**Hand-over after the customer visit: stick-on button pusher**

The customer is a smart-home brand that sells only online. Its buyers have coffee machines, heaters and light switches without any remote control. They want a small battery box that sticks beside the button and presses it on command from a phone over Bluetooth. Nobody wants to open the appliance or drill.

What they need:

- **Volume:** 500,000 a year, at a middle price. Cost counts, but returns for weak presses hurt more.
- **Press:** 8 N. The press may end anywhere from 5 mm above the surface that the box sticks to, down to 5 mm below it where the button sits on a lower step. On a step the box may overhang the edge by up to 10 mm.
- **Speed:** no more than 2 s from starting to move to the end of the press.
- **Rockers:** it must switch them on and off, from one box.
- **By hand:** between presses the button stays free for a finger, and nothing sticks out of the box.
- **Size and mass:** at most 50 x 42 x 28 mm and 50 g, so that it fits between switches and stays up.
- **Supply:** 3 V from a battery that the owner can buy in a shop and change without tools, drawing about 1 W while pressing. It should last a year at two presses a day.
- **Radio:** 10 m indoors.
- **Surroundings:** dry rooms, on paint, tile or plastic.

It travels as a single parcel, so it must survive a 1 m drop in its pack. It should arrive with the battery in and full, ready to stick on. A unit that arrives dead or rattling comes straight back, and so does one that falls off the wall in the first week.

# The design

## What 8 N beside the box means

The button is next to the box, so the force acts outside the footprint. The reaction tries to peel the box off the wall. The pusher must also disappear between presses and pull as well as push.

| Motion | Result |
|---|---|
| Foot on a vertical slide, overhanging the button | Always stands over the button, so it blocks the finger and sticks out in the parcel |
| Flat arm swinging out of a slot | **Chosen.** Parks flush and can pull on its way back |

## Where the pivot goes

The arm is 4 mm thick. Its axis lies 7.8 mm behind the front face and 7.7 mm above the wall. Parked upright, its top is at 20.5 mm, under a cover seam at 21 mm, and its front corner is level with the front face.

The arm swings 135 degrees, and its tip then stands 6.6 mm below the taped face. For a press that ends 5 mm down, the step's edge must lie about 8 mm behind the box's front, because the arm's underside passes there. Against a wall that runs right up to the front face, the tip gets only about 0.7 mm below flush.

With the press ending 5 mm up, the lever is 14.1 mm: 8 N x 14.1 mm = 0.113 N m.

## A battery that can feed a motor

| Cell | Result |
|---|---|
| Coin cell, 10 ohm or more | At 0.32 A it loses 3.2 V, more than it has |
| Two AAA, about 23 g | 42 - 11 + 23 = 54 g, over the limit |
| CR2, 3 V, 800 mAh, 11 g | **Chosen** |

The cell lies on one side of the slot and the gears on the other. The 12 mm long motor lies behind the slot.

## Getting 0.113 N m from a 12 mm motor

The N10 motor gives 1.1 mN m at stall and 15,000 rpm free. Its 4.3 ohm winding has 1.4 ohm of cell, fuse and bridge in front of it, which leaves 1.1 x 4.3/5.7 = 0.83 mN m.

| Reduction | Motor torque needed | Result |
|---|---|---|
| Four spur stages, 107 to 1 | 0.113/(107 x 0.9^4) = 1.6 mN m | Stalls |
| With a worm, 375 to 1, 30% efficient | 0.113/(375 x 0.3) = 1.0 mN m | Stalls |
| Five spur stages, 375 to 1 | 0.113/(375 x 0.9^5) = 0.51 mN m | **Chosen** |

A worm with twice the ratio would turn, but at only about 47 degrees a second under full load. The spur train stalls at 0.184 N m and runs at 92 degrees a second under full load.

Four stages are 10 to 35 teeth and the last is 10 to 25. The four cluster gears share two pins and overlap, so the whole train fits between the slot and the side wall.

## Teeth that survive a stall

Bending stress is roughly 3 x force/(width x module):

- Last mesh: 0.184 N m/5 mm = 37 N, on 3 mm x module 0.4, gives about 92 MPa.
- The mesh before it: 16 N, on 1.25 mm x module 0.3, gives about 125 MPa.
- The next: 5 N gives about 40 MPa.

Acetal yields near 65 MPa. The output gear and the third and fourth clusters must therefore be steel, and the second is steel for margin against shock. The fast cluster stays acetal.

The front pin is 1.5 mm thick and sees an estimated 300 MPa at stall. The output shaft runs in two bronze bushes. At 8 N the one beside the arm carries about 12 N from the arm and 17 N from the gear: 29 N/(4 x 3 mm) = 2.4 MPa.

Seven splines drive the arm, with one place of eight left out so that it fits in one position only. They engage over little more than 1 mm, which puts about 30 MPa on the arm's plastic at stall.

## Pieces at 500,000 a year

| Pieces | Material | Process and what it asks |
|---|---|---|
| Housing, cover, deck, rocker pad | ABS | Injection moulded; thin even walls, draft |
| Arm | PC | Injection moulded along its pivot, so the slit in its tip needs no slide |
| Gear frame, gear lid | PA6-GF30 | Injection moulded along the gear axes; each piece's bearing seats are on one core |
| Fast cluster gear | Acetal | Injection moulded |
| Other clusters, output shaft | 42CrMo4 | Metal injection moulded and hardened; a pinion can run right up to its wheel, where a hob has no run-out |
| Cell contacts | Spring steel | Progressive die, nickel-plated |
| Tapes; isolating tab | Foam; PET | Steel-rule die |
| Circuit board | FR4, four layers | Etched and reflowed |

Motor with pinion, bushes, dowel pins, angle sensor, plugs, screws, ribbon, pull loop and cell are bought.

## Pulling a rocker

A 14 mm pad sticks to the rocker and holds a nylon loop. The loop hooks into a T-shaped slit in the arm's tip, so the returning arm pulls. At rated torque that is 0.113 N m/11.7 mm = 9.7 N.

## Electronics and leads

A potentiometer on the output shaft gives the arm's angle, and a shunt shows the motor current. The radio has its own 2 V regulator behind a diode and a reservoir, so that with a fresh cell motor starts don't reset it. A resettable fuse opens on a lasting stall.

Seven leads end in plugs of two, three and four poles, so none fits another's socket. No lead crosses the moving joint.

## Assembly, parcel and battery change

1. Push the contacts, with leads soldered on, into the housing.
2. Build the drive: bushes, pins, motor, output shaft, then the clusters from fourth to fast, greased. Add lid, sensor and arm.
3. Lower the drive in. The shaft goes down an open notch in the slot's wall, which tongues on frame and deck then close.
4. Add board, plugs and deck. Two screws clamp the stack.
5. Add ribbon, cell and isolating film, then the cover, with the film's end drawn through its slit, and the tape.

In a drop, cradles and cover ribs hold the cell across, and lips 4.4 mm apart stop its ends. A film tab between the cell's positive end and its contact isolates it until first use. If it ended inside the box, the owner would have to open the cover first. It is therefore 36 mm long and leaves through a slit in the cover: 17 mm lie inside and 19 mm stay out to grip. A slit in the housing's side would need a slide in the mould; the cover's lies along the mould's opening. Through the film the contact presses with about 5.5 N, so with friction of 0.3 on both faces the pull is 2 x 0.3 x 5.5 = 3.3 N. The owner pries the cover at a notch and lifts the cell with the ribbon. The reset switch is reached through a hole in the deck.

## Verdict on the brief

| Target | Verdict |
|---|---|
| 50 x 42 x 28 mm | Met: 43 x 37 x 24 mm, arm parked |
| 50 g | Met: 42 g |
| 8 N, from 5 mm above to 5 mm below | Met by calculation with a fresh cell: 0.113 N m needed, 0.18 at stall; the lowest press needs 8 mm of overhang and lands right at the box's front edge. Not shown with a worn cell: we must work out at what voltage and resistance 8 N fails, and have the firmware call for a new cell before that |
| 2 s | Met by calculation with a fresh cell, at full load all the way: 135/92 = 1.5 s |
| 3 V, about 1 W | 3 V x 0.32 A = 0.96 W; motor friction to be tested |
| One year | To be tested: 730 presses with return take about 190 of 800 mAh, leaving 70 uA for the radio at rest |
| Rockers both ways | To be tested: the loop pulls at the pad's edge, about 0.23 MPa on its tape, some four to six times what the box's own tape bears. If it peels, the pad must grow or the loop leave it nearer the middle |
| Button free by hand | Met on push buttons: the arm parks flush. Missed on rockers: the hooked loop crosses the gap, and its 12 mm can hold the arm partly out. Question to the buyer: is that acceptable on rockers, or must we work out, before release, a coupling that takes hold only for a pull and lets go after it, with more parts and perhaps a bigger box? |
| Stays on the wall | To be tested on paint, tile and plastic: 8/1,310 + 8 x 25.5/6,900 = 0.036 MPa at the tape's front edge, about 0.06 with 10 mm of overhang |
| Battery change without tools | Notch and ribbon provided; prying force to be tested |
| Arrives full, ready to stick on | Full: met by the isolating tab. Ready to stick on: met by calculation; the tab pulls out with the cover shut, at about 3.3 N. Its path and the pull it takes are to be tested |
| 1 m drop, no rattling; 10 m radio | To be tested, the rattling with gears and arm at their full play; the antenna needs trimming on the first units |
| Dry rooms | Met; the slot is unsealed, but a wall separates it from the gears; the film's slit opens over the cell's end |
| 500,000 a year at a middle price | Processes chosen for that volume; not costed, which must be done before release |

The model still has the hooked loop, not a coupling that lets go after a pull.

Trade-offs that stay open:

- There is no slip clutch. A hand that forces the arm works against gear friction and then the moulded stops. What force arm and stops bear is still to be worked out; if a hand can exceed it, they must be thickened, as a clutch would spare only the gears.
- The steel gears' bores must hold +-0.03 mm after hardening, or the small teeth lose overlap.
- With a worn cell the radio's reservoir bridges only milliseconds of a stall, so the firmware must cut the motor in time, yet let it start, which draws the same current; to be tested with a worn cell.

design.py (build123d, millimetres) builds the pieces and their assembly, and ends with product, the parts list, where each made piece names the folder of its shop programs. Its other words: bodies: what moves as one, the first standing still; joins: how the copies of a body hold; joints: a tree, each at 0 in the pose drawn; flexible: thin and springy; couples: gears, screws, belts and cables; cables: drawn only; order: each copy with the way it comes from, and how far; show: about six seconds of the product at work; stands: false if it is held, hung or bolted down; mounted: what a wall, door or bench holds; beside: lies by the product; yearly: how many are made in a year; spec: the ratings, loads, sizes and flows of such a product; drives: what moves each axis; tools: tool points with their payload; tolerances: datums, sizes and fits that matter, by piece. Part 1 of 2:

FILE: design.py
"""Stick-on button pusher: one arm, swung by a 3 V motor through five spur stages (375 to 1)."""
import math

from build123d import *


# ---- Shell
LENGTH, WIDTH, HEIGHT, CORNER_R = 43, 37, 24, 6.5
TAPE_T, TAPE_INSET = 1, 1.1
MOUNT_Z = 0.7  # the taped face lies this far above the button that the arm's tip touches; other heights count from that face
SEAM_Z = 21
DRAFT = 0.5
LEAN = math.tan(math.radians(DRAFT))
BASE_EDGE_R, COVER_EDGE_R, CROWN_R, COVER_DRAFT = 0.25, 1.8, 450, 2
SLOT_W, SLOT_EDGE_R = 4.5, 0.3
PRY_L, PRY_H = 9.5, 0.6
WALL, FLOOR_T, FLOOR_R, LINER_T, RIB_T = 1.4, 1.2, 0.3, 1.1, 1
FLOOR_Z = TAPE_T + FLOOR_T
SLOT_BACK_Y = -6.2  # the arm's heel stops on this wall, 2.5 degrees past the stroke
PARK_STOP, PARK_STOP_H = 0.8, 2.5  # pad that stops the arm 2.5 degrees past parked, short of the cover
LEAD_IN, MARGIN = 0.3, 0.2  # chamfer of seats, bores and shaft ends; by which features overlap or stand clear
LIP_T, LIP_H, LIP_PLAY, RIM_CHAMFER = 1, 0.9, 0.1, 0.5  # the lip ends 0.4 above the deck
TAB_Y = {1: 4.9, -1: 9.7}  # two tabs on each short side hold the cover
TAB_W, TAB_T, TAB_PLAY, TAB_RAMP, TAB_CHAMFER = 3.4, 1.15, 0.05, 0.9, 0.5
CATCH_Z, LEDGE, LEDGE_RAMP, WINDOW_W = 16.8, 0.4, 20, 1.9  # their barbs catch under ledges, moulded through windows in the floor
CATCH_ANGLE = 40  # of the holding faces to the lift: they take up the mouldings' tolerance, and let go when the cover is pried
CATCH_SLOPE = 1 / math.tan(math.radians(CATCH_ANGLE))
BARB_Z = CATCH_Z - TAB_PLAY - (LEDGE - TAB_PLAY) * CATCH_SLOPE
TAB_TIP_Z = BARB_Z - MARGIN - TAB_RAMP

# ---- Arm: its sizes are measured from the pivot, with the tip's face upright
PIVOT = (-10.7, 7.7)  # y, z
ARM_T, ARM_REACH, ARM_EDGE_R = 4, 12.8, 0.4
TIP_LOW, TIP_HIGH, TIP_LOW_R, TIP_HIGH_R = -7.8, 3.2, 0.5, 1
SLIT_AT, SLIT_W, POCKET_IN, POCKET_L, POCKET_W = -4.4, 0.4, 2, 3.6, 0.7
HUB_R, HEEL, HEEL_R = 3.5, 6.4, 0.8
SWING, ARM_TURN = 135, 3  # whole travel; how far the arm stands past upright
PARKED = -90 - ARM_TURN
PRESSED = PARKED + SWING
SPLINE_D, SPLINE_ROOT_D, SPLINE_W, SPLINE_PLACES, SPLINE_PLAY, ARM_WEB = 3.8, 3, 0.6, 8, 0.06, 0.8  # the shaft's splined end drives the arm

# ---- Gearing: four stages of 10 to 35 and one of 10 to 25
FINE, COARSE, PRESSURE_ANGLE, SHIFT = 0.3, 0.4, 20, 0.4
PINION_TEETH, WHEEL_TEETH, OUTPUT_TEETH = 10, 35, 25
BACKLASH = 0.06  # comes off the wheels, so that the pinions keep a land on their tips
FINE_RATIO, LAST_RATIO = WHEEL_TEETH / PINION_TEETH, OUTPUT_TEETH / PINION_TEETH
RATIO = FINE_RATIO ** 4 * LAST_RATIO
FINE_CENTRES = FINE * (PINION_TEETH + WHEEL_TEETH) / 2
LAST_CENTRES = COARSE * (PINION_TEETH + OUTPUT_TEETH) / 2
TRAIN_RISE = 10  # degrees from the pivot up to the front pin
FRONT_PIN = (PIVOT[0] + LAST_CENTRES * math.cos(math.radians(TRAIN_RISE)), PIVOT[1] + LAST_CENTRES * math.sin(math.radians(TRAIN_RISE)))
REAR_PIN = (FRONT_PIN[0] + FINE_CENTRES, FRONT_PIN[1])
MOTOR_AT = (REAR_PIN[0] + FINE_CENTRES, REAR_PIN[1])
# Each pin: diameter, length and the floor of its hole in the frame. The front one carries the last stage, at 300 MPa in bending at stall
FRONT_DOWEL, REAR_DOWEL = dict(d=1.5, length=12, floor=4.55), dict(d=1, length=10, floor=7.7)
PIN_TIGHT, PIN_PLAY, PIN_END_PLAY = 0.01, 0.1, 0.5  # in the frame; in the acetal gear and the lid; for dowels of js14 length
STEEL_BORE_PLAY, STEEL_BORE_TOLERANCE = 0.06, 0.03  # in the steel gears, plus or minus, as hardened: close enough to keep the teeth in mesh under load
OUTPUT_W, WHEEL_W, LAYER_GAP, END_PLAY, GEAR_PLAY = 3, 1.25, 0.35, 0.1, 0.07
OUTPUT_X = 6.9
WHEEL_4_X = OUTPUT_X + OUTPUT_W + LAYER_GAP
WHEEL_3_X = WHEEL_4_X + WHEEL_W + LAYER_GAP
WHEEL_2_X = WHEEL_3_X + WHEEL_W + LAYER_GAP
WHEEL_1_X = WHEEL_2_X + WHEEL_W + LAYER_GAP
OVERHANG = LAYER_GAP - GEAR_PLAY  # of a pinion past the wheel that it drives
PINION_4_L, PINION_L = (w + LAYER_GAP + OVERHANG for w in (OUTPUT_W, WHEEL_W))
GATE_AT, GATE_DIMPLE_D, GATE_DIMPLE = 3.1, 1.8, 0.45  # the gate's stub stays below the back of each cluster gear

# ---- Gear case
PLATE_X, PLATE_T, CASE_TOP_Z, CASE_WALL = 3.6, 1.4, 16.2, 1.2
CASE_FRONT_Y, CASE_STEP_Y, CASE_REAR_Y, STEP_T, SILL_Y, SILL_T = -16.6, 4.4, 15.2, 1.1, -7.2, 1.05
MOTOR_X, MOTOR_PLATE_T = OUTPUT_X + OUTPUT_W, 1.3
LID_X, LID_T, LID_FRONT_Y, LID_R, LID_FLOOR = WHEEL_1_X + WHEEL_W + LAYER_GAP, 1.2, -12.2, 1.5, 0.8
PILLARS, PILLAR_R = [(-8.5, 14.5), (13, 11.2)], 1.7
DOWELS, DOWEL_POST_R, DOWEL_D = [(-0.4, 14.8), (13.2, 4.6)], (1.1, 1.5), 1.2
DOWEL_PLAY, DOWEL_SLOT_L = 0.1, 1.9  # the first dowel places the lid; the second, in a slot, only keeps it from turning
PIN_BOSS_R, LID_BOSS_R, BUSH_BOSS_R, PINION_RELIEF_R = (1.8, 1.3), (2, 1.35), 3.8, 2.2
LID_BOSS_GAP, WHEEL_ROOM_R, PINION_WINDOW_D = 1, 5.7, 4.4  # the lid's front boss is open toward the first wheel
NOTCH_W, TONGUE_PLAY = 4.2, 0.1  # the shaft goes down this notch; tongues on frame and deck close it
EAR_X, EAR_W = -1.2, 4.4

# ---- Output shaft, bushes and angle sensor
JOURNAL_D, TAIL_D, TAIL_JOURNAL_D, RUN_PLAY, BUSH_TIGHT = 4, 2.6, 2, 0.04, 0.04
FLANGE_T = 0.4
MAIN_BUSH = dict(bore=JOURNAL_D, outer=5.5, flange=7, length=3)
TAIL_BUSH = dict(bore=TAIL_JOURNAL_D, outer=3, flange=4, length=1.8)
TAIL_BUSH_X = WHEEL_1_X - END_PLAY
SENSOR_X, SENSOR_T, SENSOR_D, SENSOR_TAIL, SENSOR_TAIL_W = TAIL_BUSH_X + TAIL_BUSH["length"], 2, 8, 4.5, 5.4
SENSOR_ROTOR_D, SENSOR_FLAT, SENSOR_PITCH, SENSOR_LUG, SENSOR_TIGHT, CUP_WALL = 4, 0.6, 1.8, 1.4, 0.04, 0.9
SENSOR_RIBS, SENSOR_RIB_TOP_Z, SENSOR_PLAY = 5.8, 10, 0.15
SHAFT_TAIL_X = SENSOR_X + SENSOR_T - END_PLAY
TAP_DRILL, TAP_DEEP, DRILL_DEEP = 1.25, 3, 4.2  # M1.6

# ---- Motor, size N10: 4 mm pilot, two M1.6 holes 9 apart; it comes with its pinion, which passes through the pilot's hole
MOTOR_D, MOTOR_FLATS, MOTOR_L, MOTOR_PILOT_D, MOTOR_PILOT_L, MOTOR_HOLES, MOTOR_HOLE_DEEP = 12, 10, 12, 4, 0.6, 9, 2.4
MOTOR_SHAFT_D, MOTOR_SHAFT_L, MOTOR_PINION_L, MOTOR_PILOT_PLAY = 1, 7, 2.4, 0.08
MOTOR_LUG_AT, MOTOR_LUG_L, MOTOR_LUG_W = 4.2, 1.1, 1.6
MOTOR_RPM, MOTOR_STALL, STAGE_EFFICIENCY = 15000, 0.0011, 0.9  # free speed at 3 V; N m
MOTOR_OHMS, SUPPLY_OHMS = 4.3, 1.4  # the second: cell 0.5, fuse 0.5, three transistors and shunt 0.4

# ---- Screws: ISO 7045 M1.6 in metal, 1.7 thread-forming in plastic
M_D, M_L, M_HEAD_H, M_CLEAR = 1.6, 3, 1.3, 1.8
SHAFT_END_X = -ARM_T / 2 + M_HEAD_H + ARM_WEB  # the arm screw's head lies flush
TAPPING_D, TAPPING_HEAD_H, TAPPING_CLEAR, PILOT_D, LID_SCREW_L, DECK_SCREW_L = 1.7, 1.4, 1.9, 1.35, 6, 8
HEAD_D, HEAD_ROOM = 3.2, 3.5
BOSSES, BOSS_R, BOSS_HOLE_DEEP, BOSS_CORE_D = [(0.9, -2), (12.6, -14.2)], 1.7, 6, 1.6

# ---- Cell bay for a CR2 (IEC CR15H270) and its contacts
CELL_D, CELL_L, CELL_NUB_D, CELL_NUB_L = 15.6, 27, 6.4, 0.8
CELL_X, CELL_Z, CELL_PLAY = -11.7, 10.8, 0.2
CRADLE_Y, CRADLE_TOP_Z, CRADLE_T, LEAD_WAY = 6, 10.3, 1.1, 2  # the cradles reach the cell's widest line, so that a knock can't drive it up into the cover
STRIP_T, CONTACT_W, CONTACT_H, CONTACT_STAND, CREST_DROP = 0.4, 9, 18.8, 1.8, 1.5
LEAF_W, LEAF_GAP, LEAF_ANGLE, LEAF_BACK, LEAF_TAIL, LEAF_BEND_R = 3.6, 0.6, 11, 16, 1.4, 1.6
LEAF_FREE = 6.5  # degrees: a cell of 27 mm presses leaf and plate back by 1.05, with 5 N; one of 26 mm by 0.55, with 2.4 N
BARB, BARB_AT, BARB_L, SOLDER_HOLE_D, SOLDER_HOLE_AT = 0.3, 4, 1.5, 0.8, 0.9
CONTACT_Y = CELL_L / 2 + CONTACT_STAND + STRIP_T  # the contact's back
HOLDER_TOP_Z, HOLDER_T, HOLDER_GAP, BARB_BITE = 12, 1.1, 4.4, 0.12
BACKING_AT, BACKING_T, BACKING_TOP_Z = 3, 1.25, 19.6  # a rib behind each side of the plate; the solder joint passes down between them
STRIP_PLAY, CELL_END_PLAY = 0.1, 0.3  # the holders' lips, closer together than any nub is wide, stop a knocked cell before the leaf sets
RIBBON_W, RIBBON_T, RIBBON_GLUED, RIBBON_LEAVES, RIBBON_TAIL = 5, 0.1, (13, 19), 55, 7.5  # glued between these heights; degrees at which its tail leaves the cell

# ---- What comes with it: the stick-on pad whose loop hangs in the arm's slit to pull a rocker, and the cell's isolating tab
PAD_W, PAD_R, PAD_T, PAD_EDGE_R, PAD_TAPE_INSET = 14, 3, 1.4, 0.4, 0.3
LOOP_D, LOOP_W, LOOP_OUT = 0.35, 6.5, 12
LOOP_IN, LOOP_GROOVE_W, LOOP_GROOVE_DEEP = 11.5, 1, 0.45  # the loop goes round an island under the pad
FILM_L, FILM_W, FILM_R, FILM_T = 36, 6, 2, 0.1
FILM_SLIT_L, FILM_SLIT_W = 7, 0.8  # in the cover, over the cell's positive end: the film pulls out with the cover shut
PAD_AT, FILM_AT = (7, 27), (3, 38)

# ---- Board, its sockets (JST ACH, 1.2 mm pitch) and the deck over it
BOARD_T, BOARD_X, BOARD_Y, BOARD_R = 0.8, (-1.2, 18), 16.6, 2
BOARD_STEP, BOARD_SMALL_R = (3.9, -4.5), 1  # the corner that clears the slot
BOARD_TOP_Z = CASE_TOP_Z + BOARD_T
PLUG_PITCH, SOCKET_H, SOCKET_BACK, SOCKET_MOUTH, SOCKET_WALL, SOCKET_FLOOR, SOCKET_CHEEK = 1.2, 1.4, 2, 2.3, 0.5, 0.2, 0.9
PLUG_PLAY, PLUG_LUG = 0.02, 0.3
CELL_POLES, SENSOR_POLES, MOTOR_POLES = 2, 3, 4  # no plug fits another's socket; the motor takes the outer two of its four
CELL_SOCKET, MOTOR_SOCKET, SENSOR_SOCKET = (2.2, 3.4, -90), (2.2, 10.1, -90), (14.6, -1.2, 90)  # x, y, turn
RESET_AT, RESET_HOLE_D = (15.7, -8.3), 3
DECK_Z, DECK_T, DECK_PLAY, DECK_EDGE_X, SKIRT_T, SCREW_CUP_T = 18.7, 1, 0.15, -3.6, 1, 0.95  # 1.7 of room over the board, whose parts stand 1.5 high at most
DECK_POSTS, DECK_POST_D, DECK_TAB_PLAY = [(13.6, 14.6), (16.2, -12.2)], 1.4, 0.7
LEAD_D = 0.6

FLIP = Rot(180, 0, 0)


def facing_down(z):
    return Plane((0, 0, z), x_dir=(-1, 0, 0), z_dir=(0, 0, -1))


def across(x):
    """A sketch plane square to the arm's axis, with y and z as its coordinates."""
    return Plane.YZ.offset(x)


def room_outline(z, inset=0.0):
    """The inside of the housing's wall at height z."""
    side = WALL + (SEAM_Z - z) * LEAN + inset
    return dict(width=LENGTH - 2 * side, height=WIDTH - 2 * side, radius=CORNER_R - side)


def slot_outline(grow=0.0):
    """The arm's slot in plan, open toward the front."""
    with BuildSketch() as outline:
        with Locations((0, SLOT_BACK_Y + grow)):
            Rectangle(SLOT_W + 2 * grow, WIDTH / 2, align=(Align.CENTER, Align.MAX))
    return outline.sketch


def wall_x(z):
    return room_outline(z)["width"] / 2


def tab_places(inset=0.0):
    """The four tabs in plan, so far in from the wall."""
    return [(side * (wall_x(CATCH_Z) - inset), way * y) for side, y in TAB_Y.items() for way in (-1, 1)]


def at_tabs(section, length):
    """A section, given as distances in from the wall and heights, drawn along y at all four tabs."""
    with BuildPart() as four:
        for x, y in tab_places():
            side = round(math.copysign(1, x))
            with BuildSketch(Plane.XZ.offset(-y)):
                Polygon(*[(x - side * inset, z) for inset, z in section][::side], align=None)
            extrude(amount=length / 2, both=True)
    return four.part


def boss_top(x):
    """Height of the boss at x: it meets the drafted underside of the gear frame's roof or ear."""
    return CASE_TOP_Z - CASE_WALL + abs(x - PLATE_X) * LEAN


def housing_skin():
    """The housing as the cavity forms it: outside, slot, the coring under the bosses and the windows under the ledges."""
    tall = SEAM_Z - TAPE_T
    with BuildPart() as skin:
        with BuildSketch(facing_down(SEAM_Z)):
            RectangleRounded(LENGTH, WIDTH, CORNER_R)
        extrude(amount=tall, taper=DRAFT)
        with BuildSketch(Plane.XY.offset(TAPE_T)):
            add(slot_outline(tall * LEAN))
        extrude(amount=tall, taper=DRAFT, mode=Mode.SUBTRACT)
        mouth = [e for e in skin.edges() if e.length > tall - 1 and abs(e.center().X) < SLOT_W and e.center().Y < PIVOT[0] and abs(e.tangent_at(0.5).Z) > 0.9]
        fillet(mouth, SLOT_EDGE_R)
        fillet(skin.edges().group_by(Axis.Z)[0], BASE_EDGE_R)
        with Locations((0, SLOT_BACK_Y - PARK_STOP, SEAM_Z)):
            Box(SLOT_W + LINER_T, PARK_STOP + LINER_T / 2, PARK_STOP_H, align=(Align.CENTER, Align.MIN, Align.MAX))
        for x, y in BOSSES:
            with BuildSketch(Plane.XY.offset(TAPE_T)):
                with Locations((x, y)):
                    Circle(BOSS_CORE_D / 2)
            extrude(amount=boss_top(x) - BOSS_HOLE_DEEP - RIB_T - TAPE_T, taper=DRAFT, mode=Mode.SUBTRACT)
        with BuildSketch(Plane.XY.offset(TAPE_T)):
            with Locations(*tab_places(WINDOW_W / 2 - (CATCH_Z - TAPE_T) * LEAN - TAB_PLAY)):
                Rectangle(WINDOW_W, TAB_W + 3 * MARGIN)
        extrude(amount=CATCH_Z - TAPE_T, taper=DRAFT, mode=Mode.SUBTRACT)
    return skin.part


def contact_holder():
    """Two backing ribs and two hooked ribs on the rear wall; the contact is pushed down between them."""
    inner = CONTACT_W / 2 + BARB - BARB_BITE - (BARB_AT + BARB_L) * LEAN
    stop, face, wall = CELL_L / 2 + CELL_END_PLAY, CONTACT_Y - STRIP_T - STRIP_PLAY, WIDTH / 2 - WALL / 2
    with BuildPart() as holder:
        for side in (-1, 1):
            corners = [(HOLDER_GAP / 2, stop), (inner + HOLDER_T, stop), (inner + HOLDER_T, wall), (inner, wall), (inner, face), (HOLDER_GAP / 2, face)]
            with BuildSketch(Plane.XY.offset(FLOOR_Z)):
                Polygon(*[(CELL_X + side * x, y) for x, y in corners][::side], align=None)
            extrude(amount=HOLDER_TOP_Z - FLOOR_Z, taper=DRAFT)
        chamfer(holder.edges().group_by(Axis.Z)[-1], LEAD_IN)
        with BuildSketch(Plane.XY.offset(FLOOR_Z)):
            with Locations((CELL_X, CONTACT_Y)):
                with GridLocations(2 * BACKING_AT, 0, 2, 1):
                    Rectangle(BACKING_T, wall - CONTACT_Y, align=(Align.CENTER, Align.MIN))
        extrude(amount=BACKING_TOP_Z - FLOOR_Z, taper=DRAFT)
    return holder.part


def cell_envelope(play=0.0):
    with BuildPart() as envelope:
        with BuildSketch(Plane.XZ):
            with Locations((CELL_X, CELL_Z)):
                Circle(CELL_D / 2 + play)
        extrude(amount=CELL_L / 2, both=True)
    return envelope.part


def make_housing():
    with BuildPart() as room:
        with BuildSketch(facing_down(SEAM_Z)):
            RectangleRounded(**room_outline(SEAM_Z))
        extrude(amount=SEAM_Z - FLOOR_Z, taper=DRAFT)
        fillet(room.edges().group_by(Axis.Z)[0], FLOOR_R)
        # The rim's chamfer leads the cover's tabs and lip in
        with BuildSketch(facing_down(SEAM_Z)):
            RectangleRounded(**room_outline(SEAM_Z, -RIM_CHAMFER))
        extrude(amount=2 * RIM_CHAMFER, taper=45)
        with BuildSketch(Plane.XY.offset(FLOOR_Z)):
            add(slot_outline(LINER_T + (SEAM_Z - FLOOR_Z) * LEAN))
        extrude(amount=SEAM_Z - FLOOR_Z, taper=DRAFT, mode=Mode.SUBTRACT)

    # Two cradles under the cell, parted for its leads
    with BuildPart() as cradles:
        with BuildSketch(Plane.XY.offset(FLOOR_Z)):
            span = (LENGTH - WALL) / 2 + CELL_X - LEAD_WAY / 2
            with Locations((CELL_X, 0)):
                with GridLocations(LEAD_WAY + span, 2 * CRADLE_Y, 2, 2):
                    Rectangle(span, CRADLE_T)
        extrude(amount=CRADLE_TOP_Z - FLOOR_Z, taper=DRAFT)
        add(Pos(0, 0, CELL_PLAY / 2) * cell_envelope(CELL_PLAY / 2), mode=Mode.SUBTRACT)

    # Two screw bosses, each tied to the nearest wall
    with BuildPart() as bosses:
        for (x, y), wall_y in zip(BOSSES, (SLOT_BACK_Y + LINER_T / 2, (WALL - WIDTH) / 2)):
            with BuildSketch(Plane.XY.offset(FLOOR_Z)):
                with Locations((x, y)):
                    Circle(BOSS_R + BOSS_HOLE_DEEP * LEAN)
            extrude(amount=boss_top(x) - FLOOR_Z, taper=DRAFT)
            with BuildSketch(Plane.XY.offset(FLOOR_Z)):
                with Locations((x, y - BOSS_R + MARGIN)):
                    Rectangle(CRADLE_T, y - BOSS_R + MARGIN - wall_y, align=(Align.CENTER, Align.MAX))
            extrude(amount=HOLDER_TOP_Z - FLOOR_Z, taper=DRAFT)
            with Locations((x, y, boss_top(x))):
                CounterSinkHole(PILOT_D / 2, TAPPING_CLEAR / 2, BOSS_HOLE_DEEP)

    # Two ribs that keep the angle sensor in its pocket
    with BuildPart() as keepers:
        with BuildSketch(Plane.XY.offset(FLOOR_Z)):
            with Locations((SENSOR_X + SENSOR_T + SENSOR_PLAY, PIVOT[0])):
                with GridLocations(0, SENSOR_RIBS, 1, 2):
                    Rectangle(WALL, CRADLE_T, align=(Align.MIN, Align.CENTER))
        extrude(amount=SENSOR_RIB_TOP_Z - FLOOR_Z, taper=DRAFT)
        chamfer(keepers.edges().group_by(Axis.Z)[-1].group_by(Axis.X)[0], 2 * MARGIN)

    with BuildPart() as hollow:
        add(room.part)
        add([cradles.part, bosses.part, keepers.part, contact_holder(), mirror(contact_holder(), Plane.XZ, mode=Mode.PRIVATE)], mode=Mode.SUBTRACT)

    with BuildPart() as housing:
        add(housing_skin())
        add(hollow.part, mode=Mode.SUBTRACT)
        # Notch for the output shaft in the slot's right wall
        flare = (SEAM_Z - PIVOT[1]) * LEAN
        with BuildSketch(across(SLOT_W / 2 - MARGIN)):
            with Locations(PIVOT):
                Circle(NOTCH_W / 2)
                Polygon((-NOTCH_W / 2, 0), (NOTCH_W / 2, 0), (NOTCH_W / 2 + flare, SEAM_Z - PIVOT[1]), (-NOTCH_W / 2 - flare, SEAM_Z - PIVOT[1]), align=None)
        extrude(amount=2 * LINER_T, mode=Mode.SUBTRACT)
        # Pry notch
        with Locations((-LENGTH / 2, 0, SEAM_Z)):
            Box(4 * WALL, PRY_L, 2 * PRY_H, mode=Mode.SUBTRACT)
        # Ledges for the cover's barbs
        ramp_top = CATCH_Z + MARGIN + 2 * LEDGE / math.tan(math.radians(LEDGE_RAMP))
        add(at_tabs([(-LEDGE, CATCH_Z - 2 * LEDGE * CATCH_SLOPE), (-LEDGE, ramp_top), (LEDGE, CATCH_Z + MARGIN), (LEDGE, CATCH_Z)], TAB_W))
    return housing.part


def crowned(width, height, radius, top, edge_r):
    """A drafted pad on the seam, capped by the cover's crown, with a rolled edge."""
    with BuildPart() as pad:
        with BuildSketch(Plane.XY.offset(SEAM_Z)):
            RectangleRounded(width, height, radius)
        extrude(amount=HEIGHT - SEAM_Z + 1, taper=COVER_DRAFT)
        with Locations((0, 0, top - CROWN_R)):
            Sphere(CROWN_R, rotation=(90, 0, 0), mode=Mode.INTERSECT)
        fillet(pad.faces().filter_by(GeomType.SPHERE)[0].edges(), edge_r)
    return pad.part


def make_cover():
    lip_outside, lip_inside = room_outline(SEAM_Z - LIP_H, LIP_PLAY), room_outline(SEAM_Z - LIP_H, LIP_PLAY + LIP_T)

    # Four tabs with barbs; their tips are chamfered on the outside and on both sides
    face, root_z = LEDGE + TAB_PLAY, HEIGHT - WALL - MARGIN
    lean = (root_z - TAB_TIP_Z) * LEAN
    with BuildPart() as tabs:
        add(at_tabs([(face, root_z), (face + TAB_T, root_z), (face + TAB_T - lean, TAB_TIP_Z), (face + LEAD_IN, TAB_TIP_Z),
                     (TAB_PLAY, BARB_Z - MARGIN), (TAB_PLAY, BARB_Z), (face, BARB_Z + LEDGE * CATCH_SLOPE)], TAB_W + MARGIN))
        edge = [(TAB_W / 2 - lean - TAB_CHAMFER, TAB_TIP_Z), (TAB_W / 2 - lean, TAB_TIP_Z + TAB_RAMP), (TAB_W / 2, root_z)]
        with BuildSketch(Plane.YZ):
            with Locations(*((y, 0) for _, y in tab_places())):
                Polygon(*edge, *[(-y, z) for y, z in reversed(edge)], align=None)
        extrude(amount=LENGTH / 2, both=True, mode=Mode.INTERSECT)

    with BuildPart() as cover:
        add(crowned(LENGTH, WIDTH, CORNER_R, HEIGHT, COVER_EDGE_R))
        add(crowned(**lip_inside, top=HEIGHT - WALL, edge_r=WALL / 2 - MARGIN), mode=Mode.SUBTRACT)
        # Lip, broken at the slot and at the tabs
        with BuildSketch(Plane.XY.offset(SEAM_Z)):
            RectangleRounded(**lip_outside)
            RectangleRounded(**lip_inside, mode=Mode.SUBTRACT)
            add(slot_outline(LINER_T + DECK_PLAY), mode=Mode.SUBTRACT)
            with Locations(*tab_places()):
                Rectangle(4 * LIP_T, TAB_W + 2 * LIP_T, mode=Mode.SUBTRACT)
        extrude(amount=-LIP_H)
        add(tabs.part)
        # Ribs that keep the cell and its contacts down
        with BuildPart() as ribs:
            with BuildSketch(facing_down(HEIGHT - WALL + MARGIN)):
                with Locations((-CELL_X, 0)):
                    with GridLocations(0, 2 * CRADLE_Y, 1, 2):
                        Rectangle(2 * CELL_D / 3, CRADLE_T)
            extrude(amount=HEIGHT - WALL - CELL_Z - CELL_D / 2 + RIB_T, taper=DRAFT)
            add(cell_envelope(CELL_PLAY), mode=Mode.SUBTRACT)
            with BuildSketch(Plane.XY.offset(FLOOR_Z + CONTACT_H + MARGIN)):
                with Locations((CELL_X, 0)):
                    with GridLocations(0, 2 * CONTACT_Y, 1, 2):
                        Rectangle(CRADLE_T, 2 * LIP_T)
            extrude(amount=HEIGHT - WALL - FLOOR_Z - CONTACT_H - MARGIN)
        # Slit for the cell's isolating tab
        with BuildSketch(facing_down(HEIGHT)):
            with Locations((-CELL_X, CELL_L / 2)):
                Rectangle(FILM_SLIT_L, FILM_SLIT_W)
        extrude(amount=2 * WALL, taper=DRAFT, mode=Mode.SUBTRACT)
    return cover.part


def make_base_tape():
    with BuildPart() as tape:
        with BuildSketch() as outline:
            RectangleRounded(LENGTH - 2 * TAPE_INSET, WIDTH - 2 * TAPE_INSET, CORNER_R - TAPE_INSET)
            add(slot_outline(TAPE_INSET), mode=Mode.SUBTRACT)
            fillet([v for v in outline.vertices() if abs(v.X) < SLOT_W], TAPE_INSET)
        extrude(amount=TAPE_T)
    return tape.part


def spline_outline(play=0.0):
    """Straight splines; one is left out, so that the arm goes on in one position only."""
    with BuildSketch() as outline:
        with PolarLocations(0, SPLINE_PLACES - 1, 360 / SPLINE_PLACES, 360 - 360 / SPLINE_PLACES):
            Rectangle(SPLINE_D, SPLINE_W + play, align=(Align.MIN, Align.CENTER))
        Circle((SPLINE_ROOT_D + play) / 2)
        Circle((SPLINE_D + play) / 2, mode=Mode.INTERSECT)
    return outline.sketch


def make_arm():
    """Along z, about its pivot; x is the product's y, and y its z."""
    heel_side = math.acos(HUB_R / HEEL)
    hub_low = (HUB_R * math.sin(heel_side), -HUB_R * math.cos(heel_side))
    top_side = math.atan2(TIP_HIGH, -ARM_REACH) - math.acos(HUB_R / math.hypot(ARM_REACH, TIP_HIGH))
    hub_high = (HUB_R * math.cos(top_side), HUB_R * math.sin(top_side))
    with BuildPart() as arm:
        with BuildSketch() as blade:
            with BuildLine():
                Polyline(hub_high, (-ARM_REACH, TIP_HIGH), (-ARM_REACH, TIP_LOW), (0, -HEEL), hub_low)
                ThreePointArc(hub_low, (HUB_R, 0), hub_high)
            make_face()
            for corner, radius in (((-ARM_REACH, TIP_HIGH), TIP_HIGH_R), ((-ARM_REACH, TIP_LOW), TIP_LOW_R), ((0, -HEEL), HEEL_R)):
                fillet(blade.vertices().sort_by_distance(corner)[0], radius)
        extrude(amount=ARM_T / 2, both=True)
        fillet(arm.edges().group_by(Axis.Z)[0] + arm.edges().group_by(Axis.Z)[-1], ARM_EDGE_R)
        # T-slit for the pull loop of a rocker pad
        with BuildSketch():
            with Locations((POCKET_IN - ARM_REACH, SLIT_AT)):
                SlotOverall(POCKET_L, POCKET_W, rotation=90)
                Rectangle(2 * POCKET_IN, SLIT_W, align=(Align.MAX, Align.CENTER))
        extrude(amount=ARM_T, both=True, mode=Mode.SUBTRACT)
        # Splined socket with its lead-in, and the screw's seat
        extrude(Plane.XY.offset(SHAFT_END_X) * spline_outline(SPLINE_PLAY), amount=ARM_T, mode=Mode.SUBTRACT)
        with Locations((0, 0, ARM_T / 2)):
            CounterSinkHole(SPLINE_ROOT_D / 2, SPLINE_D / 2 + MARGIN / 2, ARM_WEB, counter_sink_angle=120)
        with Locations(facing_down(-ARM_T / 2)):
            CounterBoreHole(M_CLEAR / 2, HEAD_ROOM / 2, M_HEAD_H, ARM_T)
    return arm.part


def teeth(module, count, shift, thin=0.0):
    """An involute outline with a tooth on +x; thin is the backlash."""
    pressure = math.radians(PRESSURE_ANGLE)
    pitch = module * count / 2
    base, tip, root = pitch * math.cos(pressure), pitch + module * (1 + shift), pitch - module * (1.25 - shift)
    involute = lambda angle: math.tan(angle) - angle
    at_base = (module * (math.pi / 2 + 2 * shift * math.tan(pressure)) - thin) / (2 * pitch) + involute(pressure)
    half = lambda r: at_base - involute(math.acos(min(base / r, 1)))
    polar = lambda r, angle: (r * math.cos(angle), r * math.sin(angle))
    foot = max(base, root + 0.25 * module)
    radii = [foot + (tip - foot) * (k / 4) ** 1.5 for k in range(5)]
    step = 2 * math.pi / count
    with BuildSketch() as outline:
        with BuildLine():
            for middle in (k * step for k in range(count)):
                rising = [polar(r, middle - half(r)) for r in radii]
                falling = [polar(r, middle + half(r)) for r in reversed(radii)]
                Spline(*rising)
                ThreePointArc(rising[-1], polar(tip, middle), falling[0])
                Spline(*falling)
                ThreePointArc(falling[-1], polar(root, middle + step / 2), polar(foot, middle + step - half(foot)))
        make_face()
    return outline.sketch


def cluster(pinion_module, pinion_l, dowel, play=STEEL_BORE_PLAY):
    """A wheel on z = 0 with its pinion below it, in one piece. The pinion goes onto the pin first."""
    bore_r = (dowel["d"] + play) / 2
    with BuildPart() as gear:
        extrude(teeth(FINE, WHEEL_TEETH, -SHIFT, BACKLASH), amount=WHEEL_W)
        extrude(teeth(pinion_module, PINION_TEETH, SHIFT), amount=-pinion_l)
        with Locations(facing_down(-pinion_l)):
            CounterSinkHole(bore_r, bore_r + MARGIN, counter_sink_angle=60)
        with Locations((GATE_AT, 0, WHEEL_W)):
            Hole(GATE_DIMPLE_D / 2, GATE_DIMPLE)
    return gear.part


def make_fast_cluster():
    return cluster(FINE, PINION_L, REAR_DOWEL, PIN_PLAY)


def make_second_cluster():
    return cluster(FINE, PINION_L, FRONT_DOWEL)


def make_third_cluster():
    return cluster(FINE, PINION_L, REAR_DOWEL)


def make_fourth_cluster():
    return cluster(COARSE, PINION_4_L, FRONT_DOWEL)


def make_output_shaft(stock=0.0, tapped=True):
    """Along z, which is the product's x. With stock on its journals and no hole it is the moulded blank."""
    shoulder, tail_shoulder = ARM_T / 2 + END_PLAY, TAIL_BUSH_X - END_PLAY
    journal_r, tail_r = (JOURNAL_D - RUN_PLAY) / 2, (TAIL_JOURNAL_D - RUN_PLAY) / 2
    with BuildPart() as shaft:
        with BuildSketch(Plane.XZ):
            Polygon((0, SHAFT_END_X), (SPLINE_D / 2 - LEAD_IN, SHAFT_END_X), (SPLINE_D / 2, SHAFT_END_X + LEAD_IN), (SPLINE_D / 2, shoulder),
                    (journal_r + stock, shoulder + LEAD_IN), (journal_r + stock, OUTPUT_X), (TAIL_D / 2 + (tail_shoulder - OUTPUT_X - OUTPUT_W) * LEAN, OUTPUT_X + OUTPUT_W), (TAIL_D / 2, tail_shoulder),
                    (tail_r + stock, tail_shoulder), (tail_r + stock, SHAFT_TAIL_X - LEAD_IN), (tail_r - LEAD_IN, SHAFT_TAIL_X), (0, SHAFT_TAIL_X), align=None)
        revolve(axis=Axis.Z)
        extrude(Plane.XY.offset(OUTPUT_X) * teeth(COARSE, OUTPUT_TEETH, -SHIFT, BACKLASH), amount=OUTPUT_W)
        # Splines for the arm
        with BuildSketch(Plane.XY.offset(SHAFT_END_X)):
            Circle(JOURNAL_D)
            add(spline_outline(), mode=Mode.SUBTRACT)
        extrude(amount=shoulder - SHAFT_END_X, mode=Mode.SUBTRACT)
        # Flat for the sensor's rotor
        with Locations((0, SENSOR_FLAT, SENSOR_X)):
            Box(TAIL_D, TAIL_D, SENSOR_T, align=(Align.CENTER, Align.MIN, Align.MIN), mode=Mode.SUBTRACT)
        if tapped:
            with Locations(facing_down(SHAFT_END_X)):
                Hole(TAP_DRILL / 2, DRILL_DEEP)
                Hole(M_D / 2, TAP_DEEP)
    return shaft.part


def make_gear_frame():
    plate_in, motor_in = PLATE_X + PLATE_T, MOTOR_X + MOTOR_PLATE_T
    step_out = CASE_STEP_Y + (MOTOR_X - PLATE_X) * LEAN
    front_boss_x, rear_boss_x = WHEEL_4_X - PINION_4_L - GEAR_PLAY, WHEEL_3_X - PINION_L - GEAR_PLAY
    bush_boss_x = OUTPUT_X - END_PLAY - FLANGE_T
    roof_z = CASE_TOP_Z - CASE_WALL
    with BuildPart() as frame:
        # Front plate, step and motor plate
        with BuildSketch(Plane.XY.offset(FLOOR_Z)):
            Polygon((PLATE_X, CASE_FRONT_Y), (plate_in, CASE_FRONT_Y), (plate_in, CASE_STEP_Y - STEP_T), (motor_in, step_out - STEP_T),
                    (motor_in, CASE_REAR_Y), (MOTOR_X, CASE_REAR_Y), (MOTOR_X, step_out), (PLATE_X, CASE_STEP_Y), align=None)
        extrude(amount=CASE_TOP_Z - FLOOR_Z)
        # Roof and sill, out to the lid
        for front_y, low_z in ((CASE_FRONT_Y, roof_z), (SILL_Y, FLOOR_Z + SILL_T + PLATE_T * LEAN - 2 * CASE_WALL)):
            with BuildSketch(across(PLATE_X)):
                with Locations((front_y, low_z)):
                    Rectangle(CASE_STEP_Y - MARGIN - front_y, 2 * CASE_WALL, align=Align.MIN)
            extrude(amount=LID_X - PLATE_X, taper=DRAFT)
        # Bosses for the bush and the pins, pillars and dowel posts
        posts = [(PIVOT, BUSH_BOSS_R, plate_in, bush_boss_x), (FRONT_PIN, PIN_BOSS_R[0], plate_in, front_boss_x), (REAR_PIN, PIN_BOSS_R[1], plate_in, rear_boss_x),
                 (PILLARS[0], PILLAR_R, plate_in, LID_X), (PILLARS[1], PILLAR_R, motor_in, LID_X), (DOWELS[0], DOWEL_POST_R[0], plate_in, LID_X), (DOWELS[1], DOWEL_POST_R[1], motor_in, LID_X)]
        for at, radius, start, end in posts:
            with BuildSketch(across(start)):
                with Locations(at):
                    Circle(radius)
            extrude(amount=end - start, taper=DRAFT)
        with BuildSketch(across(LID_X)):
            with Locations(*DOWELS):
                Circle(DOWEL_D / 2)
        extrude(amount=LID_T - END_PLAY)
        chamfer(frame.edges().group_by(Axis.X)[-1], LEAD_IN)
        # Ear over the inner boss
        with BuildSketch(Plane.XZ.offset(-BOSSES[0][1])):
            Polygon((EAR_X, roof_z + (PLATE_X - EAR_X) * LEAN), (PLATE_X, roof_z), (PLATE_X, CASE_TOP_Z), (EAR_X, CASE_TOP_Z), align=None)
        extrude(amount=EAR_W / 2, both=True)
        # Tongue that closes the shaft's notch and places the frame
        with BuildSketch(across(PLATE_X)):
            with Locations(PIVOT):
                Rectangle(NOTCH_W - TONGUE_PLAY, CASE_TOP_Z - PIVOT[1], align=(Align.CENTER, Align.MIN))
                Circle(MAIN_BUSH["outer"] / 2 + MARGIN, mode=Mode.SUBTRACT)
        extrude(amount=SLOT_W / 2 + TONGUE_PLAY - PLATE_X)
        split(bisect_by=Plane.XY.offset(CASE_TOP_Z), keep=Keep.BOTTOM)
        split(bisect_by=Plane.XY.offset(FLOOR_Z), keep=Keep.TOP)
        # Room for the third pinion
        with BuildSketch(across(rear_boss_x)):
            with Locations(REAR_PIN):
                Circle(PINION_RELIEF_R)
        extrude(amount=2 * MOTOR_PLATE_T, mode=Mode.SUBTRACT)
        # Seats and holes
        with Locations(across(bush_boss_x) * Pos(*PIVOT)):
            CounterSinkHole((MAIN_BUSH["outer"] - BUSH_TIGHT) / 2, MAIN_BUSH["outer"] / 2 + LEAD_IN, bush_boss_x - PLATE_X)
        for at, top, dowel in ((FRONT_PIN, front_boss_x, FRONT_DOWEL), (REAR_PIN, rear_boss_x, REAR_DOWEL)):
            with Locations(across(top) * Pos(*at)):
                CounterSinkHole((dowel["d"] - PIN_TIGHT) / 2, dowel["d"] / 2 + LEAD_IN, top - dowel["floor"])
        with Locations(across(MOTOR_X) * Pos(*MOTOR_AT) * FLIP):
            CounterSinkHole((MOTOR_PILOT_D + MOTOR_PILOT_PLAY) / 2, MOTOR_PILOT_D / 2 + LEAD_IN, MOTOR_PLATE_T)
            with GridLocations(0, MOTOR_HOLES, 1, 2):
                Hole(M_CLEAR / 2, MOTOR_PLATE_T)
        with Locations(*(across(LID_X) * Pos(*at) for at in PILLARS)):
            CounterSinkHole(PILOT_D / 2, TAPPING_CLEAR / 2, LID_X - motor_in)
        with Locations(*((x, y, CASE_TOP_Z) for x, y in BOSSES)):
            Hole(TAPPING_CLEAR / 2, CASE_WALL)
    return frame.part


def sensor_outline(grow=0.0):
    """The angle sensor's body about its shaft, with the tail that keys it."""
    with BuildSketch() as outline:
        Circle(SENSOR_D / 2 + grow)
        Rectangle(SENSOR_TAIL + grow, SENSOR_TAIL_W + 2 * grow, align=(Align.MIN, Align.CENTER))
    return outline.sketch


def make_gear_lid():
    cup_x, outside = TAIL_BUSH_X + FLANGE_T, LID_X + LID_T
    with BuildPart() as lid:
        with BuildSketch(across(LID_X)):
            with Locations((LID_FRONT_Y, FLOOR_Z)):
                RectangleRounded(CASE_REAR_Y - LID_FRONT_Y, CASE_TOP_Z - FLOOR_Z, LID_R, align=Align.MIN)
        extrude(amount=LID_T)
        # Cup for the tail bush and the sensor
        extrude(across(cup_x) * Pos(*PIVOT) * sensor_outline(CUP_WALL), amount=outside - cup_x)
        # Thrust bosses with blind holes, which keep the pins in
        for at, wheel_x, dowel, radius in zip((FRONT_PIN, REAR_PIN), (WHEEL_2_X, WHEEL_1_X), (FRONT_DOWEL, REAR_DOWEL), LID_BOSS_R):
            face, end = wheel_x + WHEEL_W + GEAR_PLAY, dowel["floor"] + dowel["length"] + PIN_END_PLAY
            with BuildSketch(across(face)):
                with Locations(at):
                    Circle(radius)
            extrude(amount=end + LID_FLOOR - face)
            with Locations(across(face) * Pos(*at) * FLIP):
                CounterSinkHole((dowel["d"] + PIN_PLAY) / 2, (dowel["d"] + PIN_PLAY) / 2 + LEAD_IN, end - face)
        # Room for the first wheel, beside the front boss
        with BuildSketch(across(LID_X)):
            with Locations(REAR_PIN):
                Circle(WHEEL_ROOM_R)
                Circle(2 * LID_BOSS_R[1], mode=Mode.SUBTRACT)
            with Locations(FRONT_PIN):
                Rectangle(LID_BOSS_R[0], LID_BOSS_GAP, align=(Align.MIN, Align.CENTER))
        extrude(amount=WHEEL_2_X - LID_X, mode=Mode.SUBTRACT)
        # Pocket for the sensor and seat for the bush, each with its lead-in
        extrude(across(SENSOR_X) * Pos(*PIVOT) * sensor_outline(-SENSOR_TIGHT / 2), amount=SENSOR_T, mode=Mode.SUBTRACT)
        chamfer(lid.faces().filter_by(Plane.YZ).sort_by_distance((outside, PIVOT[0], CASE_TOP_Z))[0].inner_wires().sort_by(SortBy.LENGTH)[-1].edges(), LEAD_IN)
        with Locations(across(cup_x) * Pos(*PIVOT) * FLIP):
            CounterSinkHole((TAIL_BUSH["outer"] - BUSH_TIGHT) / 2, TAIL_BUSH["outer"] / 2 + LEAD_IN, outside - cup_x)
        # A hole and a slot for the frame's dowels
        dowel_d, (y0, z0), (y1, z1) = DOWEL_D + DOWEL_PLAY, *DOWELS
        for grow, depth, taper in ((0, LID_T, 0), (2 * LEAD_IN, LEAD_IN, 45)):
            with BuildSketch(across(LID_X)):
                with Locations(DOWELS[0]):
                    Circle((dowel_d + grow) / 2)
                with Locations(DOWELS[1]):
                    SlotOverall(DOWEL_SLOT_L + grow, dowel_d + grow, rotation=math.degrees(math.atan2(z1 - z0, y1 - y0)))
            extrude(amount=depth, taper=taper, mode=Mode.SUBTRACT)
        # Screw holes, and a window in which the motor's pinion ends
        with Locations(across(outside)):
            with Locations(*PILLARS):
                Hole(TAPPING_CLEAR / 2, LID_T)
            with Locations(MOTOR_AT):
                Hole(PINION_WINDOW_D / 2, LID_T)
    return lid.part


def leaf_run():
    """Straight length of the contact's leaf, and the height of its root above the contact's foot."""
    angle, turn = math.radians(LEAF_ANGLE), 2 * LEAF_BEND_R + STRIP_T
    straight = (CONTACT_STAND - turn * (1 - math.cos(angle))) / math.sin(angle)
    return straight, CELL_Z - CREST_DROP - FLOOR_Z + turn * math.sin(angle) + straight * math.cos(angle)


def leaf_blank_length():
    """From the leaf's root to its tip, in the flat."""
    return leaf_run()[0] + LEAF_TAIL + math.radians(2 * LEAF_ANGLE + LEAF_BACK) * (LEAF_BEND_R + 0.43 * STRIP_T)


def contact_side():
    """The right edge of the contact from foot to head, with its barb."""
    side = CONTACT_W / 2
    return [(side, 0), (side, BARB_AT), (side + BARB, BARB_AT + BARB_L), (side, BARB_AT + BARB_L + BARB), (side, CONTACT_H)]


def make_cell_contact():
    """Flat on z = 0 with its foot on y = 0; the leaf stands out toward +z."""
    straight, root = leaf_run()
    with BuildPart() as contact:
        with BuildSketch() as plate:
            Polygon(*contact_side(), *[(-x, y) for x, y in reversed(contact_side())], align=None)
            fillet(plate.vertices().group_by(Axis.Y)[0] + plate.vertices().group_by(Axis.Y)[-1], LEAF_GAP / 2)
            with Locations((0, root + STRIP_T)):
                Rectangle(LEAF_W + 2 * LEAF_GAP, leaf_blank_length() + LEAF_GAP + STRIP_T, align=(Align.CENTER, Align.MAX), mode=Mode.SUBTRACT)
                Rectangle(LEAF_W, STRIP_T, align=(Align.CENTER, Align.MAX))
            with Locations((0, SOLDER_HOLE_AT)):
                Circle(SOLDER_HOLE_D / 2, mode=Mode.SUBTRACT)
        extrude(amount=STRIP_T)
        with BuildSketch(Plane.YZ):
            with BuildLine():
                middle = LEAF_BEND_R + STRIP_T / 2
                bend = JernArc((root, STRIP_T / 2), (-1, 0), middle, -LEAF_ANGLE)
                leaf = Line(bend @ 1, bend @ 1 + (bend % 1) * straight)
                crest = JernArc(leaf @ 1, leaf % 1, middle, LEAF_ANGLE + LEAF_BACK)
                Line(crest @ 1, crest @ 1 + (crest % 1) * LEAF_TAIL)
            trace(line_width=STRIP_T)
        extrude(amount=LEAF_W / 2, both=True)
    return contact.part


def board_outline():
    (left, right), (step_x, step_y) = BOARD_X, BOARD_STEP
    with BuildSketch() as outline:
        Polygon((step_x, -BOARD_Y), (right, -BOARD_Y), (right, BOARD_Y), (left, BOARD_Y), (left, step_y), (step_x, step_y), align=None)
        fillet(outline.vertices().group_by(Axis.X)[-1], BOARD_R)
        fillet([v for v in outline.vertices() if v.X < step_x + 0.01], BOARD_SMALL_R)
    return outline.sketch


def make_circuit_board():
    with BuildPart() as board:
        extrude(board_outline(), amount=BOARD_T)
        with Locations(*BOSSES):
            Hole(TAPPING_CLEAR / 2)
    return board.part

def make_deck():
    """Covers board and gears when the cover is off; a pin reaches the reset switch through its hole"""
    cup_floor_z, top = BOARD_TOP_Z + SCREW_CUP_T, DECK_Z + DECK_T
    with BuildPart() as deck:
        with BuildSketch(Plane.XY.offset(DECK_Z)):
            RectangleRounded(**room_outline(DECK_Z, DECK_PLAY))
            # Open over the cell, round the slot and at the cover's tabs
            with Locations((DECK_EDGE_X, 0)):
                Rectangle(LENGTH, WIDTH, align=(Align.MAX, Align.CENTER), mode=Mode.SUBTRACT)
            with Locations((SLOT_W / 2 + LINER_T + DECK_PLAY, SLOT_BACK_Y + LINER_T + DECK_PLAY)):
                Rectangle(LENGTH, WIDTH, align=Align.MAX, mode=Mode.SUBTRACT)
            with Locations(*tab_places()):
                RectangleRounded(2 * (LEDGE + TAB_T + DECK_TAB_PLAY), TAB_W + 2 * DECK_TAB_PLAY, LEDGE, mode=Mode.SUBTRACT)
            with Locations(RESET_AT):
                Circle(RESET_HOLE_D / 2, mode=Mode.SUBTRACT)
        extrude(amount=DECK_T)
        # Screw cups and posts that stand on the board, and a skirt between the cell and the leads
        with BuildSketch(Plane.XY.offset(BOARD_TOP_Z)):
            start = SLOT_BACK_Y + LINER_T + DECK_PLAY
            with Locations((DECK_EDGE_X, start)):
                Rectangle(SKIRT_T, room_outline(DECK_Z, DECK_PLAY)["height"] / 2 - start, align=Align.MIN)
            with Locations(*BOSSES):
                Circle(HEAD_ROOM / 2 + SCREW_CUP_T)
            with Locations(*DECK_POSTS):
                Circle(DECK_POST_D / 2)
        extrude(amount=DECK_Z - BOARD_TOP_Z)
        with Locations(*((x, y, top) for x, y in BOSSES)):
            CounterBoreHole(TAPPING_CLEAR / 2, HEAD_ROOM / 2, top - cup_floor_z)
        # Tongue that closes the top of the shaft's notch
        with Locations((SLOT_W / 2 + TONGUE_PLAY / 2, PIVOT[0], CASE_TOP_Z + TONGUE_PLAY)):
            Box(LINER_T + DECK_PLAY, NOTCH_W, SEAM_Z - CASE_TOP_Z - 2 * TONGUE_PLAY, align=(Align.MIN, Align.CENTER, Align.MIN))
    return deck.part


def loop_outline(grow=0.0):
    """The pull loop in plan, about the pad's middle; it stands out toward -x."""
    with BuildSketch() as outline:
        with Locations(((LOOP_IN - LOOP_OUT - PAD_W) / 2, 0)):
            SlotOverall(LOOP_IN + LOOP_OUT + 2 * grow, LOOP_W + 2 * grow)
    return outline.sketch


def make_rocker_pad():
    with BuildPart() as pad:
        with BuildSketch():
            RectangleRounded(PAD_W, PAD_W, PAD_R)
        extrude(amount=PAD_T, taper=COVER_DRAFT)
        fillet(pad.edges().group_by(Axis.Z)[-1], PAD_EDGE_R)
        # Groove for the loop, which the tape closes
        with BuildSketch():
            add(loop_outline(LOOP_GROOVE_W - LOOP_D / 2))
            add(loop_outline(-LOOP_D / 2), mode=Mode.SUBTRACT)
        extrude(amount=LOOP_GROOVE_DEEP, mode=Mode.SUBTRACT)
    return pad.part


def make_pad_tape():
    with BuildPart() as tape:
        with BuildSketch():
            RectangleRounded(PAD_W - 2 * PAD_TAPE_INSET, PAD_W - 2 * PAD_TAPE_INSET, PAD_R - PAD_TAPE_INSET)
        extrude(amount=TAPE_T)
    return tape.part


def make_isolating_tab():
    with BuildPart() as tab:
        with BuildSketch():
            RectangleRounded(FILM_L, FILM_W, FILM_R)
        extrude(amount=FILM_T)
    return tab.part


# ---- Bought parts: outer sizes and mountings only

def motor_outline():
    with BuildSketch() as outline:
        Circle(MOTOR_D / 2)
        Rectangle(MOTOR_FLATS, MOTOR_D, mode=Mode.INTERSECT)
    return outline.sketch


def make_motor_case():
    with BuildPart() as case:
        extrude(motor_outline(), amount=-MOTOR_L)
        fillet(case.edges().group_by(Axis.Z)[-1], 0.3)
        with BuildSketch(Plane.XY.offset(-MOTOR_L - MOTOR_PILOT_L)):
            Circle(MOTOR_PILOT_D / 2)
        extrude(amount=MOTOR_L + 2 * MOTOR_PILOT_L)
        with BuildSketch(Plane.XY.offset(-MOTOR_L)):
            with GridLocations(0, 2 * MOTOR_LUG_AT, 1, 2):
                Rectangle(MOTOR_LUG_W, 0.3)
        extrude(amount=-MOTOR_LUG_L)
        Hole((MOTOR_SHAFT_D + RUN_PLAY) / 2, MOTOR_L)
        with GridLocations(0, MOTOR_HOLES, 1, 2):
            Hole(M_D / 2, MOTOR_HOLE_DEEP)
    return case.part


def make_motor_rotor():
    with BuildPart() as rotor:
        with BuildSketch(Plane.XY.offset(END_PLAY - MOTOR_L)):
            Circle(MOTOR_SHAFT_D / 2)
        extrude(amount=MOTOR_L - END_PLAY + MOTOR_SHAFT_L)
        chamfer(rotor.edges().group_by(Axis.Z)[-1], MARGIN / 2)
    return rotor.part


def make_motor_pinion():
    with BuildPart() as pinion:
        extrude(teeth(FINE, PINION_TEETH, SHIFT), amount=MOTOR_PINION_L)
        Hole(MOTOR_SHAFT_D / 2)
    return pinion.part


def bush(bore, outer, flange, length):
    """The flange's thrust face on z = 0, the body below it."""
    with BuildPart() as sleeve:
        with BuildSketch(Plane.XZ) as section:
            Polygon((bore / 2, 0), (bore / 2, -length), (outer / 2, -length), (outer / 2, -FLANGE_T), (flange / 2, -FLANGE_T), (flange / 2, 0), align=None)
            chamfer(section.vertices().sort_by_distance((outer / 2, -length))[0], MARGIN)
            chamfer(section.vertices().sort_by_distance((bore / 2, 0))[0], MARGIN / 2)
        revolve(axis=Axis.Z)
    return sleeve.part


def make_main_bush():
    return bush(**MAIN_BUSH)


def make_tail_bush():
    return bush(**TAIL_BUSH)


def make_sensor_case():
    with BuildPart() as case:
        extrude(sensor_outline(), amount=SENSOR_T)
        with Locations((SENSOR_TAIL, 0, SENSOR_T - LEAD_D)):
            with GridLocations(0, SENSOR_PITCH, 1, 3):
                Box(SENSOR_LUG, 0.8, 0.2, align=(Align.MIN, Align.CENTER, Align.CENTER))
        Hole((SENSOR_ROTOR_D + RUN_PLAY) / 2)
    return case.part


def make_sensor_rotor():
    with BuildSketch() as hole:
        Circle(TAIL_JOURNAL_D / 2)
        with Locations((0, SENSOR_FLAT + RUN_PLAY / 2)):
            Rectangle(TAIL_D, TAIL_D, align=(Align.CENTER, Align.MIN), mode=Mode.SUBTRACT)
    with BuildPart() as rotor:
        with BuildSketch(Plane.XY.offset(END_PLAY)):
            Circle(SENSOR_ROTOR_D / 2)
            add(hole.sketch, mode=Mode.SUBTRACT)
        extrude(amount=SENSOR_T - END_PLAY)
    return rotor.part


def make_cell():
    with BuildPart() as cell:
        Cylinder(CELL_D / 2, CELL_L - CELL_NUB_L, align=(Align.CENTER, Align.CENTER, Align.MIN))
        fillet(cell.edges().filter_by(GeomType.CIRCLE), CELL_NUB_L)
        Cylinder(CELL_NUB_D / 2, CELL_L, align=(Align.CENTER, Align.CENTER, Align.MIN))
    return cell.part


def make_pull_ribbon():
    """From the wall under the cell and up its other side: a pull on the tail lifts the cell out"""
    radius = (CELL_D + RIBBON_T) / 2
    low, high = ((RIBBON_T / 2 - wall_x(z), z) for z in RIBBON_GLUED)
    with BuildPart() as ribbon:
        with BuildSketch(Plane.XZ):
            with BuildLine():
                Line(high, low)
                sling = CenterArc((CELL_X, CELL_Z), radius, 190, 170 + RIBBON_LEAVES)
                Line(low, sling @ 0)
                Line(sling @ 1, sling @ 1 + (sling % 1) * RIBBON_TAIL)
            trace(line_width=RIBBON_T)
        extrude(amount=RIBBON_W / 2, both=True)
    return ribbon.part


def make_pull_loop():
    with BuildPart() as loop:
        path = loop_outline().wire()
        with BuildSketch(Plane(path @ 0, z_dir=path % 0)):
            Circle(LOOP_D / 2)
        sweep(path=path)
    return loop.part


def dowel_pin(dowel):
    with BuildPart() as pin:
        Cylinder(dowel["d"] / 2, dowel["length"], align=(Align.CENTER, Align.CENTER, Align.MIN))
        chamfer(pin.edges().filter_by(GeomType.CIRCLE), dowel["d"] / 10)
    return pin.part


def make_front_gear_pin():
    return dowel_pin(FRONT_DOWEL)


def make_rear_gear_pin():
    return dowel_pin(REAR_DOWEL)


def pan_screw(d, length, head_h, tip_d, tip_l):
    with BuildPart() as screw:
        with BuildSketch(Plane.XZ) as section:
            Polygon((0, -length), (tip_d / 2, -length), (d / 2, tip_l - length), (d / 2, 0), (HEAD_D / 2, 0), (HEAD_D / 2, head_h), (0, head_h), align=None)
            fillet(section.vertices().sort_by_distance((HEAD_D / 2, head_h))[0], head_h / 2)
        revolve(axis=Axis.Z)
        with BuildSketch(Plane.XY.offset(head_h)):
            Rectangle(d, d / 4)
            Rectangle(d / 4, d)
        extrude(amount=-0.6 * head_h, mode=Mode.SUBTRACT)
    return screw.part


def make_machine_screw():
    return pan_screw(M_D, M_L, M_HEAD_H, 1.2, 0.2)


def make_lid_screw():
    return pan_screw(TAPPING_D, LID_SCREW_L, TAPPING_HEAD_H, 0.3, 1.4)


def make_deck_screw():
    return pan_screw(TAPPING_D, DECK_SCREW_L, TAPPING_HEAD_H, 0.3, 1.4)


def plug_body(poles, grow=0.0):
    """Pressed into its socket from above; the leads leave toward -y. One cut corner keys it, two lugs latch it."""
    half, back = (poles + 1) * PLUG_PITCH / 2 + 0.3 - SOCKET_WALL + grow, SOCKET_BACK - SOCKET_CHEEK + grow
    with BuildPart() as plug:
        with BuildSketch(Plane.XY.offset(SOCKET_FLOOR)):
            Polygon((-half, -SOCKET_MOUTH), (half, -SOCKET_MOUTH), (half, back - SOCKET_WALL), (half - SOCKET_WALL, back), (-half, back), align=None)
        extrude(amount=SOCKET_H - SOCKET_FLOOR)
        with BuildSketch(Plane.XZ):
            Polygon((-half, SOCKET_FLOOR), (half, SOCKET_FLOOR), (half + PLUG_LUG, SOCKET_H / 2 + grow), (-half - PLUG_LUG, SOCKET_H / 2 + grow), align=None)
        extrude(amount=PLUG_PITCH + grow)
    return plug.part


def socket_body(poles):
    with BuildPart() as socket:
        with Locations((0, SOCKET_BACK)):
            Box((poles + 1) * PLUG_PITCH + 0.6, SOCKET_BACK + SOCKET_MOUTH, SOCKET_H, align=(Align.CENTER, Align.MAX, Align.MIN))
        add(plug_body(poles, PLUG_PLAY), mode=Mode.SUBTRACT)
    return socket.part


def make_power_socket():
    return socket_body(CELL_POLES)


def make_motor_socket():
    return socket_body(MOTOR_POLES)


def make_sensor_socket():
    return socket_body(SENSOR_POLES)


def make_power_plug():
    return plug_body(CELL_POLES)


def make_motor_plug():
    return plug_body(MOTOR_POLES)


def make_sensor_plug():
    return plug_body(SENSOR_POLES)


# ---- Places

MOUNT = Location((0, 0, MOUNT_Z))


def on_axis(at, x, turn=0.0):
    """A piece's z along the product's x, at y, z = at."""
    return MOUNT * Location(across(x)) * Pos(*at) * Rot(0, 0, turn)


def in_mesh(wheel_turn, wheel_teeth, line):
    """The turn at which a pinion meshes with a wheel; line is its bearing from the wheel."""
    return (line + 180 + ((line - wheel_turn) * wheel_teeth - 180) / PINION_TEETH) % 360


TURN_4 = in_mesh(ARM_TURN, OUTPUT_TEETH, TRAIN_RISE)
TURN_3 = in_mesh(TURN_4, WHEEL_TEETH, 0)
TURN_2 = in_mesh(TURN_3, WHEEL_TEETH, 180) + 180  # five teeth on, so that the first and third wheels stand tooth behind tooth
TURN_1 = in_mesh(TURN_2, WHEEL_TEETH, 0)
TURN_MOTOR = in_mesh(TURN_1, WHEEL_TEETH, 0)


def on_board(x, y, turn):
    return MOUNT * Location((x, y, BOARD_TOP_Z), (0, 0, turn))


def into_plug(socket, offset, riser_x, bend):
    """A lead rises at riser_x, bends over the board's edge and enters its plug; offset is along y."""
    x, y, turn = socket
    heading, z = 1 if turn < 0 else -1, BOARD_TOP_Z + (SOCKET_H + SOCKET_FLOOR) / 2
    return [((riser_x, y + offset, z - bend), (0, 0, 1)), ((riser_x + heading * bend, y + offset, z), (heading, 0, 0)), ((x - heading * SOCKET_MOUTH, y + offset, z), (heading, 0, 0))]


def lead(colour, *points):
    return {"d": LEAD_D, "finish": f"{colour} plastic", "through": [["case", [x, y, MOUNT_Z + z], list(heading)] for (x, y, z), heading in points]}


LEAD_Z, LEAD_BEND, RISER_X, SENSOR_RISER_X = FLOOR_Z + (LEAD_D + END_PLAY) / 2, 2.4, -2.5, 19.3
